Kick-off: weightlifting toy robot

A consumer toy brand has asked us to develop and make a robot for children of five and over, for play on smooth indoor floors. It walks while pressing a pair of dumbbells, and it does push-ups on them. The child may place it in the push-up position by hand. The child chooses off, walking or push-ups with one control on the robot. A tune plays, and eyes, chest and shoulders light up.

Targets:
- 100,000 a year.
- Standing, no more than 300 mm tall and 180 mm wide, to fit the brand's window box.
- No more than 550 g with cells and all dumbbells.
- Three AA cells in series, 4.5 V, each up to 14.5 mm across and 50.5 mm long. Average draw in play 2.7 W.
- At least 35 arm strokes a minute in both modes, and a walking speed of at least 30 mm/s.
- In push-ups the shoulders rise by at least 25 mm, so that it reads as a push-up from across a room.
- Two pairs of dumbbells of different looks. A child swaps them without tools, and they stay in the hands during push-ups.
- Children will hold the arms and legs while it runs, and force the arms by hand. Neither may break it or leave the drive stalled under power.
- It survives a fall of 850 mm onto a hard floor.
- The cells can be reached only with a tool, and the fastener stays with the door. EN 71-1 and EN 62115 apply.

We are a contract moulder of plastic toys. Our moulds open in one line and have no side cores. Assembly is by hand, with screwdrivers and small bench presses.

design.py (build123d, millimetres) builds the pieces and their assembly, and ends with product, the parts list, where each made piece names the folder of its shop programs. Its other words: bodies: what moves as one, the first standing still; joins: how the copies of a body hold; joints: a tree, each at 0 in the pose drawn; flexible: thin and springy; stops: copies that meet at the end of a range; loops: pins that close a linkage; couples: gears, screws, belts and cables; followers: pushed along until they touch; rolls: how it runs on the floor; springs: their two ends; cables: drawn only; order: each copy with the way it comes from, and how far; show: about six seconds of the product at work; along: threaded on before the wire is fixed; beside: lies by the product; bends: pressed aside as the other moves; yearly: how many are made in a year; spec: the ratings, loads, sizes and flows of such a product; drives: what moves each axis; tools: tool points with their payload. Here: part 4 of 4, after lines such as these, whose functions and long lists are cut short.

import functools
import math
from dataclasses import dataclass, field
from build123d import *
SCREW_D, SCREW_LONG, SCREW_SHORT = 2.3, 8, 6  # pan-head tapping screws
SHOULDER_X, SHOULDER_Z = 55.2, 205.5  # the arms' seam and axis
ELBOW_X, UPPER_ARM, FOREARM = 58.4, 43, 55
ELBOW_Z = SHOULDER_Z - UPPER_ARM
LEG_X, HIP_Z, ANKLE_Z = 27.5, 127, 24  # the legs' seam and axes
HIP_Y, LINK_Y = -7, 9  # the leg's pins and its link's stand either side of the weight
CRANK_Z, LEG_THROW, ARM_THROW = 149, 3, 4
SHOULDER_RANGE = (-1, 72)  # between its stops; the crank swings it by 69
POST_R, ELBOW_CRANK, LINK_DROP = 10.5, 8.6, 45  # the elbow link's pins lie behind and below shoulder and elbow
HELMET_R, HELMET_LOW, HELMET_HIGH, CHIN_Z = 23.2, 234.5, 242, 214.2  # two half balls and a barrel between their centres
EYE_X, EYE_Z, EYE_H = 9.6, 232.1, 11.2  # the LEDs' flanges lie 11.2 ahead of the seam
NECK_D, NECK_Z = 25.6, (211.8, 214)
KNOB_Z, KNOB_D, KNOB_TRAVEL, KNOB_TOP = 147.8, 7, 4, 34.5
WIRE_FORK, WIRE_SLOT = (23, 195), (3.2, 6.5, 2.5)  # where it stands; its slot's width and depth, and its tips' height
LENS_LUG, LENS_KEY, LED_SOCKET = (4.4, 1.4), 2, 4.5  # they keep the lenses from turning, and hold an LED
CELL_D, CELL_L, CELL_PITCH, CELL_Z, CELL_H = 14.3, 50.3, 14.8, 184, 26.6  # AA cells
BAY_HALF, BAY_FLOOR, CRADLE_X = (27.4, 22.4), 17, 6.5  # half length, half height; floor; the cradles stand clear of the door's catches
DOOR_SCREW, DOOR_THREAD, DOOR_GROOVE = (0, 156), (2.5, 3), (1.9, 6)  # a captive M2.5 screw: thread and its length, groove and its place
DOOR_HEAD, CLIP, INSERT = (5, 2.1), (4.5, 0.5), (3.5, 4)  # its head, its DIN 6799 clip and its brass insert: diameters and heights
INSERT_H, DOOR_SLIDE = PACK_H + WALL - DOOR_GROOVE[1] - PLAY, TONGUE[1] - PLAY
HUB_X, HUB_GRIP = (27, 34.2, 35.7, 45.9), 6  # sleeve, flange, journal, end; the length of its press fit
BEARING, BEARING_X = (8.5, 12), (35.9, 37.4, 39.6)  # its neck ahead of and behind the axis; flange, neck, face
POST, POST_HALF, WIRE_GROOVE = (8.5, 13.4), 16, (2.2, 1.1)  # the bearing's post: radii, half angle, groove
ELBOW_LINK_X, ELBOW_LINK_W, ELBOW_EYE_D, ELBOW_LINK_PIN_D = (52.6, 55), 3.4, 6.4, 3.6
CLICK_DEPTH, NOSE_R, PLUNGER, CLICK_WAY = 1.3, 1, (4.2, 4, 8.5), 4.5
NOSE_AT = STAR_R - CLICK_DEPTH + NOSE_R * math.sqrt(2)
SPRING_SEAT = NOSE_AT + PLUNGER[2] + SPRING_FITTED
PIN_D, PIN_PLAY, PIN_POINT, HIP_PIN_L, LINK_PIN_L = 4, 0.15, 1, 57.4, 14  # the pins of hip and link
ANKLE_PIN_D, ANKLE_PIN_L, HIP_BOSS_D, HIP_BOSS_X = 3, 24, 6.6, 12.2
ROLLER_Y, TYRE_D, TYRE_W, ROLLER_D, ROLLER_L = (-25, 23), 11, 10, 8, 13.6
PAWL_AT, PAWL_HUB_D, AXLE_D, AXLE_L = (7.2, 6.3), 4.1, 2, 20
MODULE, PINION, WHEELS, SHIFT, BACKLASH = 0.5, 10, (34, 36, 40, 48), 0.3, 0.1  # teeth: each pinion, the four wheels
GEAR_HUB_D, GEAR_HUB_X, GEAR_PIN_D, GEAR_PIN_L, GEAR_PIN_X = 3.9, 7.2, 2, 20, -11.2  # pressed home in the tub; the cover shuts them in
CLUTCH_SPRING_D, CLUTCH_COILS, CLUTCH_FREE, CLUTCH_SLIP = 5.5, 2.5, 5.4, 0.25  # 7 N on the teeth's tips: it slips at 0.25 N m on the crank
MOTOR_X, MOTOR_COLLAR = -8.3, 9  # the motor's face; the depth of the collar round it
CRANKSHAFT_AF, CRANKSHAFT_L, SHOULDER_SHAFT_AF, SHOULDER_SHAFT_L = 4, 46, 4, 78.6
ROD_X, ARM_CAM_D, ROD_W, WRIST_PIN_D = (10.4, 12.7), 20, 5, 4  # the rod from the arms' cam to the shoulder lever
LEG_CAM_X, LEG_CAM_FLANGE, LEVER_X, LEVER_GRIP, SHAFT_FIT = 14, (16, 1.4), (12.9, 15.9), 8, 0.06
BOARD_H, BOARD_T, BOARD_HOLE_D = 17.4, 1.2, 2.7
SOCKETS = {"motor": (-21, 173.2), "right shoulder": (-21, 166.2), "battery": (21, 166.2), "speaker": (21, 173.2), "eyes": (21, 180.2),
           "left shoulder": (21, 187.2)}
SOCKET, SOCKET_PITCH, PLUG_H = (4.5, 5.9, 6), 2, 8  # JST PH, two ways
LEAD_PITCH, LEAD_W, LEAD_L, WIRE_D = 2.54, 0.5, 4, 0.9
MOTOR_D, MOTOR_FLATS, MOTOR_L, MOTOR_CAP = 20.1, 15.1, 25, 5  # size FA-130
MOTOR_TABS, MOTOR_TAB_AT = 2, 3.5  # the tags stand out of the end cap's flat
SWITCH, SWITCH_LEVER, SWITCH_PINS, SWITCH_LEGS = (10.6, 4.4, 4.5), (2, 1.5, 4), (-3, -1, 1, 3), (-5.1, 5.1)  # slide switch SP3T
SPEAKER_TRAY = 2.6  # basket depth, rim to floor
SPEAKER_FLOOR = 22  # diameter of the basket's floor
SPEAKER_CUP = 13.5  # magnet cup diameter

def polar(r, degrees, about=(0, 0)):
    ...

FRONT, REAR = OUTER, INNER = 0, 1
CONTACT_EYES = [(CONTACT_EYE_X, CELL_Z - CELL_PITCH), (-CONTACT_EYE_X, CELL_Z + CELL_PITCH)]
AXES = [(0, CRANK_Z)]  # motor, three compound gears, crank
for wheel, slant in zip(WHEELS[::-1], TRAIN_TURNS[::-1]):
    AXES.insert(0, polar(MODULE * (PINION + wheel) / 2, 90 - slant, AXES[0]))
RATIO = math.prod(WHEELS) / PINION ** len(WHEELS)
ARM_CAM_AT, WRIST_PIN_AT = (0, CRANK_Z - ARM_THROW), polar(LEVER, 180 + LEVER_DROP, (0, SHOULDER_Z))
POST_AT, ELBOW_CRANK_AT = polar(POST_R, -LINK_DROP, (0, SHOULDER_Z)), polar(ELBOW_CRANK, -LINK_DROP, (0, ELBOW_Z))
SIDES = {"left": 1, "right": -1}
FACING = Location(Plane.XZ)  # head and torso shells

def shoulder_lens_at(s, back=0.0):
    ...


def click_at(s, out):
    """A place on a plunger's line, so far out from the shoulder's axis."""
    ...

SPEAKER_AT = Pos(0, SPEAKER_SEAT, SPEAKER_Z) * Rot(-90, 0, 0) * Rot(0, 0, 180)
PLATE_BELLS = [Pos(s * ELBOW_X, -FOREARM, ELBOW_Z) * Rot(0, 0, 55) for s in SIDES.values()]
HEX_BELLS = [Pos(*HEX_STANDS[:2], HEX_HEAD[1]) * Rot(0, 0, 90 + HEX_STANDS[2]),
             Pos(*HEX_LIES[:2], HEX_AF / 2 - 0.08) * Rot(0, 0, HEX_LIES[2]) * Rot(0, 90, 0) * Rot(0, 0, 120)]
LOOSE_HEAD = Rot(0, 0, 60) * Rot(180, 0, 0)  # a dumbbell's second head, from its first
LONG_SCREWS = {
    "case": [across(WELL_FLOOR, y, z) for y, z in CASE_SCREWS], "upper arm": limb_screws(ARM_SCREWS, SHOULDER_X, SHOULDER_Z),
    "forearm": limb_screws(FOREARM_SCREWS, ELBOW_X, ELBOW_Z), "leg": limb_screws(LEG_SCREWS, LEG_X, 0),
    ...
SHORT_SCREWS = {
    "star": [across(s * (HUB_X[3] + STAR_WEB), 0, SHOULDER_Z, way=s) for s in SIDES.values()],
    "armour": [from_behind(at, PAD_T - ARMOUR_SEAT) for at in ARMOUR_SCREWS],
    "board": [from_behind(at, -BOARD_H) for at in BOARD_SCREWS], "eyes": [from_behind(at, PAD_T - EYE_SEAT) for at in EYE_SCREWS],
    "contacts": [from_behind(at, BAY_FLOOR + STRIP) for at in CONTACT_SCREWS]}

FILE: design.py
# ================================================================ the product


def copies(name, *numbers):
    return [f"{name}-{n}" for n in numbers]


def screws(group, s=0):
    """The screws of a group; s picks the left or the right half of it."""
    name, table = ("Long screw", LONG_SCREWS) if group in LONG_SCREWS else ("Short screw", SHORT_SCREWS)
    first, count = 1 + sum(len(table[k]) for k in list(table)[:list(table).index(group)]), len(table[group])
    names = copies(name, *range(first, first + count))
    return {0: names, 1: names[:count // 2], -1: names[count // 2:]}[s]


def made(material, finish, *names, **more):
    return {name: {"folder": name.lower().replace(" ", "_"), "material": material, "finish": finish, **more} for name in names}


def shells(link):
    return [f"{side.title()} {link} {half}" for side in SIDES for half in ("outer", "inner")]


def put(what, way, travel):
    return {"put": [what] if isinstance(what, str) else what, "from": list(way), "travel": travel}


def start(*what):
    return {"put": list(what)}


def hinge(name, on, moves, at, way=1, **more):
    return {"name": name, "type": "hinge", "on": on, "moves": moves, "at": list(at), "axis": [way, 0, 0], **more}


def wire(colour, *points):
    """Points are (place, heading) on the torso, or (body, place, heading)."""
    return {"d": WIRE_D, "finish": f"{colour} plastic",
            "through": [[p[0] if len(p) == 3 else "torso", list(p[-2]), list(Vector(p[-1]).normalized())] for p in points]}


def from_plug(name, k):
    """The upper (k = 1) or the lower (k = -1) wire where it leaves a plug."""
    u, v = SOCKETS[name]
    return (u, PLUG_H - BOARD_H, v + k * SOCKET_PITCH / 2), BACK


def in_fork(lane, k):
    """A lead's place in the wire fork; lane 0 is the deepest."""
    return (WIRE_FORK[0] + 0.55 * k, 1.3 * lane - 6, WIRE_FORK[1]), UP


def shoulder_wire(side, k):
    """Up to the bearing, along the groove in its post, and in a slack loop to the LED."""
    s, arm = SIDES[side], f"{side} upper arm"

    def by_post(x, r):
        return s * x, *polar(0.5 * k, 90 - LINK_DROP, polar(r, -LINK_DROP, (0, SHOULDER_Z)))

    lead = shoulder_lens_at(s, LED_SOCKET + 1 + LEAD_L) * Pos(k * LEAD_PITCH / 2, 0, 0)
    climb = {1: [in_fork(0, k), ((27.5, -1 - 0.5 * k, 199.5 + 0.5 * k), (1, 1.2, 0))],
             -1: [((-22, 8, 172 + k), (0, 1, 1)), ((-24 + k, 13.2, 186), UP), (by_post(31, 17), (-1, -0.25, 0.25))]}[s]
    groove = POST[1] - WIRE_GROOVE[1] + 0.6
    return wire(POLES[k], from_plug(f"{side} shoulder", k), *climb, *[(by_post(x, groove), (s, 0, 0)) for x in (BEARING_X[2] - 1, HUB_X[3])],
                (by_post(ELBOW_LINK_X[1] - 1, POST[1] + 1.3), (s, 0, 0)), (arm, (s * 64, 5 + k, SHOULDER_Z), (0, -0.3, 1)),
                (arm, (s * 62, 2 + k, 212), (-s, -0.3, 0)), (arm, (lead.position.X, -1, SHOULDER_Z + 1), (0, -1, -0.3)),
                (arm, lead.position, lead.z_axis.direction))


def head_wire(name, k, lane, *end):
    """Through the fork, behind the shoulder lever to the neck, in a lane of its own, and on to its end in the head."""
    x, y = 1.2 * k, 2.4 - 2.2 * lane
    return wire(POLES[k], from_plug(name, k), in_fork(2 - lane, k), ((21 + 0.6 * k, 4.5, 198.8 + 1.2 * lane), (-0.3, 1, 0.3)),
                ((11, 8.5 - 2 * lane + 0.5 * k, 207.8), (-1, -0.2, 0.2)), ((x, y, NECK_Z[0] + 1), UP), ((x, y, CHIN_Z + 5), UP), *end)


POLES = {1: "red", -1: "black"}
BACK, AHEAD, UP, DOWN, LEFT, RIGHT = (0, 1, 0), (0, -1, 0), (0, 0, 1), (0, 0, -1), (1, 0, 0), (-1, 0, 0)
MESHES = [["Motor pinion-1", "First gear-1"], ["First gear-1", "Second gear-1"], ["Second gear-1", "Third wheel-1"],
          ["Third pinion-1", "Output gear-1"]]
TRAIN = ["rotor", "first gear", "second gear", "third gear", "crank"]
CLUTCH = ["Third pinion-1", "Third wheel-1", "Clutch spring-1", "Clutch collar-1"]  # one body, for it slips only in overload
bodies = {"torso": ["Torso front-1"], "slider": ["Knob-1", "Switch lever-1"], "rotor": ["Motor shaft-1", "Motor pinion-1"],
          "first gear": ["First gear-1"], "second gear": ["Second gear-1"], "third gear": CLUTCH, "crank": ["Output gear-1", "Arm cam-1"],
          "leg crank": ["Freewheel catch-1", "Crankshaft-1", *copies("Leg cam", 1, 2)], "rod": ["Arm rod-1"],
          "shoulder shaft": ["Shoulder shaft-1", "Shoulder lever-1", *copies("Shoulder hub", 1, 2),
                             *copies("Star wheel", 1, 2), *screws("star")]}
# Hips, shoulder shaft and elbows take their ranges from the cranks.
joints = [*[hinge(name, "torso", name, (0, *at)) for name, at in zip(TRAIN, AXES)],
          hinge("freewheel", "crank", "leg crank", (0, 0, CRANK_Z), holds_by=["Freewheel catch-1", "Output gear-1"]),
          hinge("rod", "crank", "rod", (ROD_X[0] + 1, *ARM_CAM_AT)), hinge("shoulders", "torso", "shoulder shaft", (0, 0, SHOULDER_Z), -1),
          {"name": "slider", "type": "slide", "on": "torso", "moves": "slider", "at": [0, -BOARD_H - BOARD_T - SWITCH[2], KNOB_Z],
           "axis": list(UP), "range": [0, KNOB_TRAVEL]}]
loops = [{"between": ["rod", "shoulder shaft"], "at": [ROD_X[0] + 1, *WRIST_PIN_AT], "axis": list(LEFT)}]
joins = [["Motor pinion-1", "Motor shaft-1", "press"], ["Freewheel catch-1", "Crankshaft-1", "overmould"],
         *[[part, "Gearbox tub-1", "press"] for part in ("Motor-1", *copies("Gear pin", 1, 2, 3), *copies("Hip pin", 1, 2))],
         *[[part, "Shoulder shaft-1", "press"] for part in ("Shoulder lever-1", *copies("Shoulder hub", 1, 2))],
         *[[cam, "Crankshaft-1", "press"] for cam in copies("Leg cam", 1, 2)],
         ["Clutch collar-1", "Third pinion-1", "press"], ["Door insert-1", "Torso rear-1", "press"],
         ["Speaker basket-1", "Head rear-1", "press"], ["Speaker gasket-1", "Head rear-1", "press"], ["Switch-1", "Board-1", "solder"], ["Chest LED-1", "Board-1", "solder"],
         *[join for n in range(1, len(SOCKETS) + 1)
           for join in ([f"Socket-{n}", "Board-1", "solder"], [f"Plug-{n}", f"Socket-{n}", "press"])]]
stops, followers, springs, limb_steps, tools = [], [], [], [], []

for n, (side, s) in enumerate(SIDES.items(), 1):
    upper, fore, leg, foot = ([f"{side.title()} {link} {half}-1" for half in ("outer", "inner")]
                              for link in ("upper arm", "forearm", "leg", "foot"))
    wheels, inward, outward = (2 * n - 1, 2 * n), (-s, 0, 0), (s, 0, 0)
    bell, bell_head, spare, spare_head = (copies(f"{kind} {part} half", *wheels) for kind in ("Plate", "Hex") for part in ("dumbbell", "head"))
    axles, link_x = copies("Axle", *range(4 * n - 3, 4 * n + 1)), s * sum(ELBOW_LINK_X) / 2
    bodies |= {f"{side} upper arm": [*upper, f"Shoulder lens-{n}", f"Shoulder LED-{n}", f"Click spring-{n}", *screws("upper arm", s)],
               f"{side} forearm": [*fore, *bell, *bell_head, *screws("forearm", s), *screws("dumbbell", s), *screws("dumbbell head", s)],
               f"{side} elbow link": [f"Elbow link-{n}"],
               f"{side} plunger": [f"Plunger-{n}"], f"{side} leg": [*leg, f"Ankle pin-{n}", *screws("leg", s)],
               f"{side} foot": [*foot, f"Link pin-{n}", *axles, *screws("foot", s)], f"{side} link": [f"Leg link-{n}"]}
    ends = [list(click_at(s, out).position) for out in (NOSE_AT + PLUNGER[2], SPRING_SEAT)]
    joints += [hinge(f"{side} shoulder", "shoulder shaft", f"{side} upper arm", (s * (HUB_X[3] - 3), 0, SHOULDER_Z), -1,
                     range=list(SHOULDER_RANGE), holds_by=[f"Plunger-{n}", f"Star wheel-{n}"]),
               {"name": f"{side} plunger", "type": "slide", "on": f"{side} upper arm", "moves": f"{side} plunger", "at": ends[0],
                "axis": list(DOWN), "range": [0, CLICK_DEPTH]},
               hinge(f"{side} elbow", f"{side} upper arm", f"{side} forearm", (s * ELBOW_X, 0, ELBOW_Z)),
               hinge(f"{side} elbow link", "torso", f"{side} elbow link", (link_x, *POST_AT)),
               hinge(f"{side} hip", "torso", f"{side} leg", (s * (LEG_X - 7), HIP_Y, HIP_Z)),
               hinge(f"{side} ankle", f"{side} leg", f"{side} foot", (s * LEG_X, HIP_Y, ANKLE_Z)),
               hinge(f"{side} link", "torso", f"{side} link", (s * (LEG_X - 2), LINK_Y, HIP_Z))]
    loops += [{"between": [f"{side} elbow link", f"{side} forearm"], "at": [link_x, *ELBOW_CRANK_AT], "axis": list(LEFT)},
              {"between": [f"{side} link", f"{side} foot"], "at": [s * (LEG_X - 2), LINK_Y, ANKLE_Z], "axis": list(LEFT)},
              {"type": "slot", "between": [f"{side} leg", "leg crank"], "at": [s * (LEG_CAM_X + 2.5), 0, CRANK_Z + s * LEG_THROW],
               "axis": list(LEFT), "along": list(UP)}]
    stops += [{"joint": f"{side} shoulder", "at": end, "between": [upper[INNER], f"Shoulder bearing-{n}"]} for end in SHOULDER_RANGE]
    followers.append({"joint": f"{side} plunger", "between": [f"Plunger-{n}", f"Star wheel-{n}"], "toward": -1})
    springs.append({"copy": f"Click spring-{n}", "from": [f"{side} plunger", ends[0]], "to": [f"{side} upper arm", ends[1]]})
    for k, end, y in zip(wheels, ("front", "rear"), ROLLER_Y):
        wheel, catch = f"{side} {end} roller", f"{side} {end} pawl"
        bodies |= {wheel: [f"Roller-{k}", f"Tyre-{k}"], catch: [f"Pawl-{k}"]}
        joints += [hinge(wheel, f"{side} foot", wheel, (s * LEG_X, y, TYRE_D / 2)),
                   hinge(catch, f"{side} foot", catch, (s * LEG_X, y + PAWL_AT[0], TYRE_D / 2 + PAWL_AT[1]), range=[-12, 1])]
        followers.append({"joint": catch, "between": [f"Pawl-{k}", f"Roller-{k}"], "toward": 1})
        joins.append([f"Tyre-{k}", f"Roller-{k}", "press"])
        limb_steps.append({"group": wheel, "steps": [start(f"Roller-{k}"), put(f"Tyre-{k}", LEFT, 14)]})
    joins += [[f"Shoulder LED-{n}", f"Shoulder lens-{n}", "press"], [f"Eye LED-{n}", "Eye insert-1", "press"],
              *[[a, b, "press"] for loose, handle in ((bell_head, bell), (spare_head, spare)) for a in loose for b in handle],
              *[[part, foot[OUTER], "press"] for part in (*axles, f"Link pin-{n}")]]
    tools.append({"on": fore[OUTER], "at": [s * ELBOW_X, -FOREARM, ELBOW_Z], "payload_kg": 0.014})
    lens_way = [-v for v in shoulder_lens_at(s).z_axis.direction]
    limb_steps += [
        *[{"group": f"{side} {name}", "steps": [
            start(halves[0]), *[put(part, (place * FACING).z_axis.direction * way, travel)
                                for part, way, travel in ((halves[1], -1, 10), *zip(screws(name, s), (1, -1), (22, 22)))]]}
          for name, halves, place in (("dumbbell", bell, PLATE_BELLS[n - 1]), ("dumbbell head", bell_head, PLATE_BELLS[n - 1] * LOOSE_HEAD),
                                      ("spare handle", spare, HEX_BELLS[n - 1]), ("spare head", spare_head, HEX_BELLS[n - 1] * LOOSE_HEAD))],
        {"group": f"{side} spare dumbbell",
         "steps": [start(f"@{side} spare handle"), put(f"@{side} spare head", HEX_BELLS[n - 1].z_axis.direction * -1, 12)]},
        {"group": f"{side} lamp", "steps": [start(f"Shoulder lens-{n}"), put(f"Shoulder LED-{n}", lens_way, 8)]},
        {"group": f"{side} click", "steps": [start(f"Plunger-{n}"), put(f"Click spring-{n}", DOWN, 4)]},
        {"group": f"{side} arm", "steps": [
            start(upper[INNER]), put(f"Shoulder bearing-{n}", inward, 20), put(f"Shoulder hub-{n}", inward, 15),
            put(f"Star wheel-{n}", outward, 15), put(screws("star", s), outward, 15), put(f"@{side} click", outward, 15),
            put(f"@{side} lamp", outward, 15), put(f"Elbow link-{n}", outward, 10),
            put(upper[OUTER], outward, 20), put(screws("upper arm", s), inward, 22),
            put(fore[OUTER], outward, 20), put(fore[INNER], inward, 20), put(screws("forearm", s), inward, 18)]},
        {"group": f"{side} leg", "steps": [
            start(foot[OUTER]), put([*axles, f"Link pin-{n}"], inward, 22),
            put([f"@{side} {end} roller" for end in ("front", "rear")], inward, 22), put(copies("Pawl", *wheels), inward, 22),
            put(f"Leg link-{n}", inward, 10), put(foot[INNER], inward, 15), put(screws("foot", s), inward, 28),
            put(f"Ankle pin-{n}", inward, 24),
            put(leg[OUTER], outward, 30), put(leg[INNER], inward, 30), put(screws("leg", s), inward, 32)]}]

# Motor, LEDs and speaker are bought with their leads and plugs on, and each lead is laid in with its part;
# a shoulder lamp's plug goes through the slot in the arm before the bearing closes it.
# The terminal contacts come with their leads soldered on. The leads' crimped ends go through the bay's floor and click into their plug
# before the contacts are screwed down.
# Greasing the gears, cams and clicks has no step of its own
order = [
    *limb_steps,
    {"group": "motor", "steps": [start("Motor-1", "Motor shaft-1"), put("Motor pinion-1", LEFT, 10)]},
    {"group": "clutch", "steps": [start(CLUTCH[0]), *[put(part, RIGHT, 10) for part in CLUTCH[1:]]]},
    # the catch is moulded over the shaft, not pushed on
    {"group": "leg crank", "steps": [start("Crankshaft-1"), put("Freewheel catch-1", LEFT, CRANKSHAFT_L)]},
    {"group": "rocker", "steps": [start("Shoulder shaft-1"), put("Shoulder lever-1", LEFT, 28)]},
    {"group": "works", "steps": [
        start("Gearbox tub-1"), put("@motor", RIGHT, 22), put(copies("Gear pin", 1, 2, 3), LEFT, 15),
        *[put(gear, LEFT, 20) for gear in ("First gear-1", "Second gear-1", "@clutch")],
        put("@leg crank", LEFT, 34), put("Output gear-1", LEFT, 24), put("Gearbox cover-1", LEFT, 26), put(screws("case"), LEFT, 18),
        put(copies("Hip pin", 1, 2), LEFT, 45), put("Arm rod-1", LEFT, 15), put("Arm cam-1", LEFT, 15),
        put("@left leg", LEFT, 20), put("Leg cam-1", LEFT, 12), put("@right leg", RIGHT, 20), put("Leg cam-2", RIGHT, 12),
        put("@rocker", LEFT, 55), put("@left arm", LEFT, 18), put("@right arm", RIGHT, 18)]},
    {"group": "board", "steps": [start("Board-1"), put(["Switch-1", "Switch lever-1"], AHEAD, 6), put("Chest LED-1", AHEAD, 6),
                                 put(copies("Socket", *range(1, len(SOCKETS) + 1)), BACK, 6)]},
    {"group": "back", "steps": [start("Torso rear-1"), put([*copies("Bridge contact", 1, 2), *copies("Terminal contact", 1, 2)], BACK, 22),
                                put(screws("contacts"), BACK, 26), put("Door insert-1", BACK, 12)]},
    {"group": "door", "steps": [start("Battery door-1"), put("Door screw-1", BACK, 12), put("Door clip-1", RIGHT, 6)]},
    {"group": "eyes", "steps": [start("Eye insert-1"), put(copies("Eye LED", 1, 2), BACK, 10)]},
    {"group": "nape", "steps": [start("Head rear-1"),
                                put([f"Speaker {part}-1" for part in ("basket", "cone", "gasket", "terminals")], AHEAD, 18)]},
    {"group": "head", "steps": [start("Head front-1"), put("Visor-1", BACK, 26), put("@eyes", BACK, 24), put(screws("eyes"), BACK, 22),
                                put("@nape", BACK, 30), put(screws("head"), BACK, 28)]},
    start("Torso front-1"), put("Chest lens-1", AHEAD, 8), put("Chest armour-1", AHEAD, 22), put(screws("armour"), BACK, 36),
    put("Knob-1", BACK, 38),
    put("@board", BACK, 34), put(screws("board"), BACK, 28), put("@works", BACK, 100), put("@head", BACK, 40),
    put(copies("Plug", *range(1, len(SOCKETS) + 1)), BACK, 20), put("@back", BACK, 40), put(screws("torso"), BACK, 32),
    put(copies("Cell", 1, 2, 3), BACK, 18),
    {"put": ["@door"], "turn": {"at": [0, INSERT_H - 1.3, CELL_Z + BAY_HALF[1]], "axis": list(LEFT), "angle": 4},
     "path": [[0, 0, -DOOR_SLIDE], [0, 12, 0]]},
    *[step for side in SIDES for step in (put(f"@{side} dumbbell", UP, 32), put(f"@{side} dumbbell head", DOWN, 12))],
    *[put(f"@{side} spare dumbbell", UP, 40) for side in SIDES]]

# Supply: three AA cells, 4.5 V, "battery" plug, through a resettable fuse against short circuits (holds 1.1 A)
# and a MOSFET against reversed cells. The slider's places are off, walk and push-ups; off stops everything.
# Motor rail, 4.5 V, 0.4 A running, 0.7 A when the clutch slips and 1.1 A stalled: H-bridge Q3 to Q6, "motor" plug.
# Forward walks and lifts; backward the legs rest. U1 reads the current at the shunt R13, and stops the motor after 1 s over 0.55 A.
# On that rail too, 0.25 A: Q1 and the "speaker" plug.
# Logic rail, 4.2 V, 0.07 A, through the slider and two diodes: tune chip U1, which reads the slider; the chest LED, steadily;
# Q2 with the "eyes", "left shoulder" and "right shoulder" plugs. All wires are 28 AWG.
TAB_X, TAB_Z = MOTOR_X - MOTOR_L + MOTOR_CAP / 2, AXES[0][1] - MOTOR_FLATS / 2 - MOTOR_TABS
EYE_LEAD_Y = LEAD_L - EYE_H

cables = [
    # the battery's wires are long enough to be plugged in with the rear shell lifted
    wire("red", from_plug("battery", 1), ((27, -3, 174), (0.2, 0, 1)), ((29.5, -3, 189), UP), ((29.5, 8, 189), DOWN),
         ((25, 8.5, 172), (-1, 0, -0.8)), ((CONTACT_EYES[0][0], BAY_FLOOR - 4, CONTACT_EYES[0][1]), BACK),
         ((CONTACT_EYES[0][0], BAY_FLOOR, CONTACT_EYES[0][1]), BACK)),
    wire("black", from_plug("battery", -1), ((18, 12, 184), UP), ((7, 11, 204.8), RIGHT), ((-9, 8, 204.8), RIGHT),
         ((-15, 10.8, 200.6), (-0.4, 0.8, -0.8)), ((CONTACT_EYES[1][0], BAY_FLOOR, CONTACT_EYES[1][1]), BACK)),
    *[wire(POLES[k], from_plug("motor", k), ((-26.5, AXES[0][0] - k * MOTOR_TAB_AT - 0.5, 175.5 + k), (-1, 0.3, 0.3)),
           ((TAB_X, AXES[0][0] - k * MOTOR_TAB_AT, TAB_Z), UP)) for k in POLES],
    *[shoulder_wire(side, k) for side in SIDES for k in POLES],
    *[head_wire("speaker", k, 0, ((SPEAKER_AT * Pos(-k * SPEAKER_CUP / 10, -(SPEAKER_FLOOR + SPEAKER_CUP) / 4,
                                                    -SPEAKER_TRAY - 1.3)).position, BACK)) for k in POLES],
    *[head_wire("eyes", k, 1, ((5 + k, 3, 228 + k), (0.7, 0, 1)), ((EYE_X, EYE_LEAD_Y, EYE_Z + k * LEAD_PITCH / 2), AHEAD)) for k in POLES],
    *[wire(POLES[k], ((EYE_X, EYE_LEAD_Y, EYE_Z + k * LEAD_PITCH / 2), BACK), ((0, -1, EYE_Z + 2 * k), RIGHT),
           ((-EYE_X, EYE_LEAD_Y, EYE_Z + k * LEAD_PITCH / 2), AHEAD)) for k in POLES]]

MOTOR = "small brushed DC motor 130, 3.7 V, 13000 rpm, knurled shaft, with leads"
SLIDE_SWITCH = "slide switch SP3T, 3 positions, 10.6 x 4.4, 2 mm travel, lever 4"
SPEAKER = "small loudspeaker 28 x 5, 8 ohm, 0.5 W, with leads"
CLICKED = {f"{side} shoulder": 0 for side in SIDES}  # the shoulders' clicks give way only in overload
STRIDE = 4 * (HIP_Z - ANKLE_Z) * LEG_THROW / (CRANK_Z - HIP_Z)  # mm for a turn of the crank
MOTOR_TORQUE, MOTOR_STALL, MOTOR_RPM, EFFICIENCY = 0.0007, 0.0037, 10500, 0.9 ** len(WHEELS)  # N m; rpm under load

product = {
    "name": "Weightlifting toy robot",
    "yearly": 100000,
    "pieces": {
        **made("ABS", "white plastic", "Torso front", "Torso rear", "Chest armour", "Knob", "Battery door", "Head front",
               "Head rear", "Leg link",
               "Gearbox tub", "Gearbox cover", *shells("upper arm"), *shells("forearm"), *shells("leg")),
        **made("ABS", "#6b6f66 plastic", "Eye insert", *shells("foot")),
        **made("ABS", "#1c242c plastic", "Plate dumbbell half", "Plate head half", "Hex dumbbell half", "Hex head half"),
        **made("PC", "clear", "Chest lens", "Shoulder lens"),
        **made("PC", "smoked clear plastic", "Visor"),
        **made("acetal (POM)", "#f1ecdc plastic", "Motor pinion", "Second gear", "Third pinion", "Clutch collar", "Arm cam", "Leg cam",
               "Shoulder lever", "Shoulder hub", "Star wheel", "Elbow link", "Roller"),
        **made("acetal (POM)", "#f1ecdc plastic", "Freewheel catch", flexible=True),  # only its two catches bend
        **made("PA6", "#e3d9b8 plastic", "First gear", "Third wheel", "Output gear", "Arm rod", "Plunger", "Pawl"),
        **made("PA6", "white plastic", "Shoulder bearing"),
        **made("TPE", "black rubber", "Tyre"),
        **made("steel C45", "zinc steel", "Crankshaft", "Shoulder shaft"),
        **made("cold-heading steel C10C", "zinc steel", "Hip pin"),
        **made("spring steel", "steel", "Click spring", "Clutch spring"),
        **made("stainless spring steel 301", "nickel", "Bridge contact", "Terminal contact", flexible=True),
        **made("FR4", "green", "Board"),
        "Long screw": {"bought": f"TAPPING {SCREW_D}x{SCREW_LONG}"}, "Short screw": {"bought": f"TAPPING {SCREW_D}x{SCREW_SHORT}"},
        "Gear pin": {"bought": f"ground gear shaft {GEAR_PIN_D} x {GEAR_PIN_L}, length to 0.1", "material": "steel", "finish": "steel",
                     "grams": 0.49},
        "Axle": {"bought": f"ISO2338 {AXLE_D}x{AXLE_L}"},
        "Ankle pin": {"bought": f"ISO2338 {ANKLE_PIN_D}x{ANKLE_PIN_L}"}, "Link pin": {"bought": f"ISO2338 {PIN_D}x{LINK_PIN_L}"},
        "Door screw": {"bought": "captive pan-head screw M2.5 x 9, grooved for a clip", "material": "steel", "finish": "zinc steel", "grams": 0.5,
                       "threads": [{"male": True, "d": DOOR_THREAD[0], "pitch": 0.45, "from": [0, 0, -DOOR_GROOVE[1]],
                                    "to": [0, 0, -DOOR_GROOVE[1] - DOOR_THREAD[1]]}]},
        "Door clip": {"bought": f"DIN6799 {DOOR_GROOVE[0]}"}, "Door insert": {"bought": f"INSERT M{DOOR_THREAD[0]}x{INSERT[1]}"},
        "Cell": {"bought": "CELL AA"},
        "Chest LED": {"bought": "colour-cycling LED 5 mm, 3.2 V 20 mA", "material": "epoxy", "finish": "clear", "grams": 0.3},
        **{name: {"bought": "blue LED 3 mm, 3 V 20 mA, with leads", "material": "epoxy", "finish": "clear", "grams": 0.12}
           for name in ("Shoulder LED", "Eye LED")},
        "Motor": {"bought": MOTOR, "material": "steel", "finish": "zinc steel", "grams": 16.6},
        "Motor shaft": {"bought": MOTOR, "material": "steel", "finish": "steel", "grams": 0.27},
        "Switch": {"bought": SLIDE_SWITCH, "material": "zinc steel", "finish": "zinc steel", "grams": 0.46},
        "Switch lever": {"bought": SLIDE_SWITCH, "material": "pom", "finish": "black plastic", "grams": 0.04},
        "Socket": {"bought": "JST PH board socket B2B-PH-K, 2 ways, 2 A", "material": "PA6", "finish": "white plastic", "grams": 0.12},
        "Plug": {"bought": "JST PH plug PHR-2 with crimp contacts, 2 A", "material": "PA6", "finish": "white plastic", "grams": 0.12},
        "Speaker basket": {"bought": SPEAKER, "material": "zinc steel", "finish": "zinc steel", "grams": 5.2},
        "Speaker cone": {"bought": SPEAKER, "material": "paper or polyester film", "finish": "black", "grams": 0.16, "flexible": True},
        "Speaker gasket": {"bought": SPEAKER, "material": "grey board", "finish": "grey", "grams": 0.08},
        "Speaker terminals": {"bought": SPEAKER, "material": "epoxy board with solder pads", "finish": "green", "grams": 0.03}},
    "bodies": bodies,
    "joins": joins,
    "joints": joints,
    "stops": stops,
    "loops": loops,
    "couples": [{"follows": TRAIN[k], "drive": TRAIN[k + 1], "ratio": -WHEELS[k] / PINION, "between": MESHES[k]}
                for k in (3, 2, 1, 0)],
    "followers": followers,
    "rolls": {"along": list(AHEAD), "wheels": [[f"{side} {end} roller", f"Tyre-{2 * n + k}"] for n, side in enumerate(SIDES)
                                               for k, end in enumerate(("front", "rear"), 1)]},
    "bends": [["Freewheel catch-1", "Output gear-1"]],
    "springs": springs,
    # The one motor drives the crank, and through it shoulders, elbows and hips. The clutch sets the peak; push-ups ask 0.08 N m.
    "drives": [{"joint": "crank", "by": ["Motor-1", "Motor shaft-1"], "rated": round(MOTOR_TORQUE * RATIO * EFFICIENCY, 3),
                "peak": min(CLUTCH_SLIP, MOTOR_STALL * RATIO * EFFICIENCY), "speed": round(6 * MOTOR_RPM / RATIO)}],
    "tools": tools,
    "cables": cables,
    "order": order,
    "beside": [*copies("Hex dumbbell half", 1, 2, 3, 4), *copies("Hex head half", 1, 2, 3, 4),
               *screws("spare handle"), *screws("spare head")],
    "show": [{"move": {"slider": KNOB_TRAVEL / 2}, "light": True, "seconds": 0.4},
             {"move": {"crank": 720, "freewheel": 0, **CLICKED, "roll": round(2 * STRIDE)}, "seconds": 2.7, "steady": True},
             {"move": {"slider": KNOB_TRAVEL}, "seconds": 0.4},
             {"move": {"crank": 0, "freewheel": 720, **CLICKED}, "seconds": 2.7, "steady": True}],
    "spec": {"size": [None, None, 267],
             "grams": 530,
             "volts": 4.5, "watts": 2.7},
}
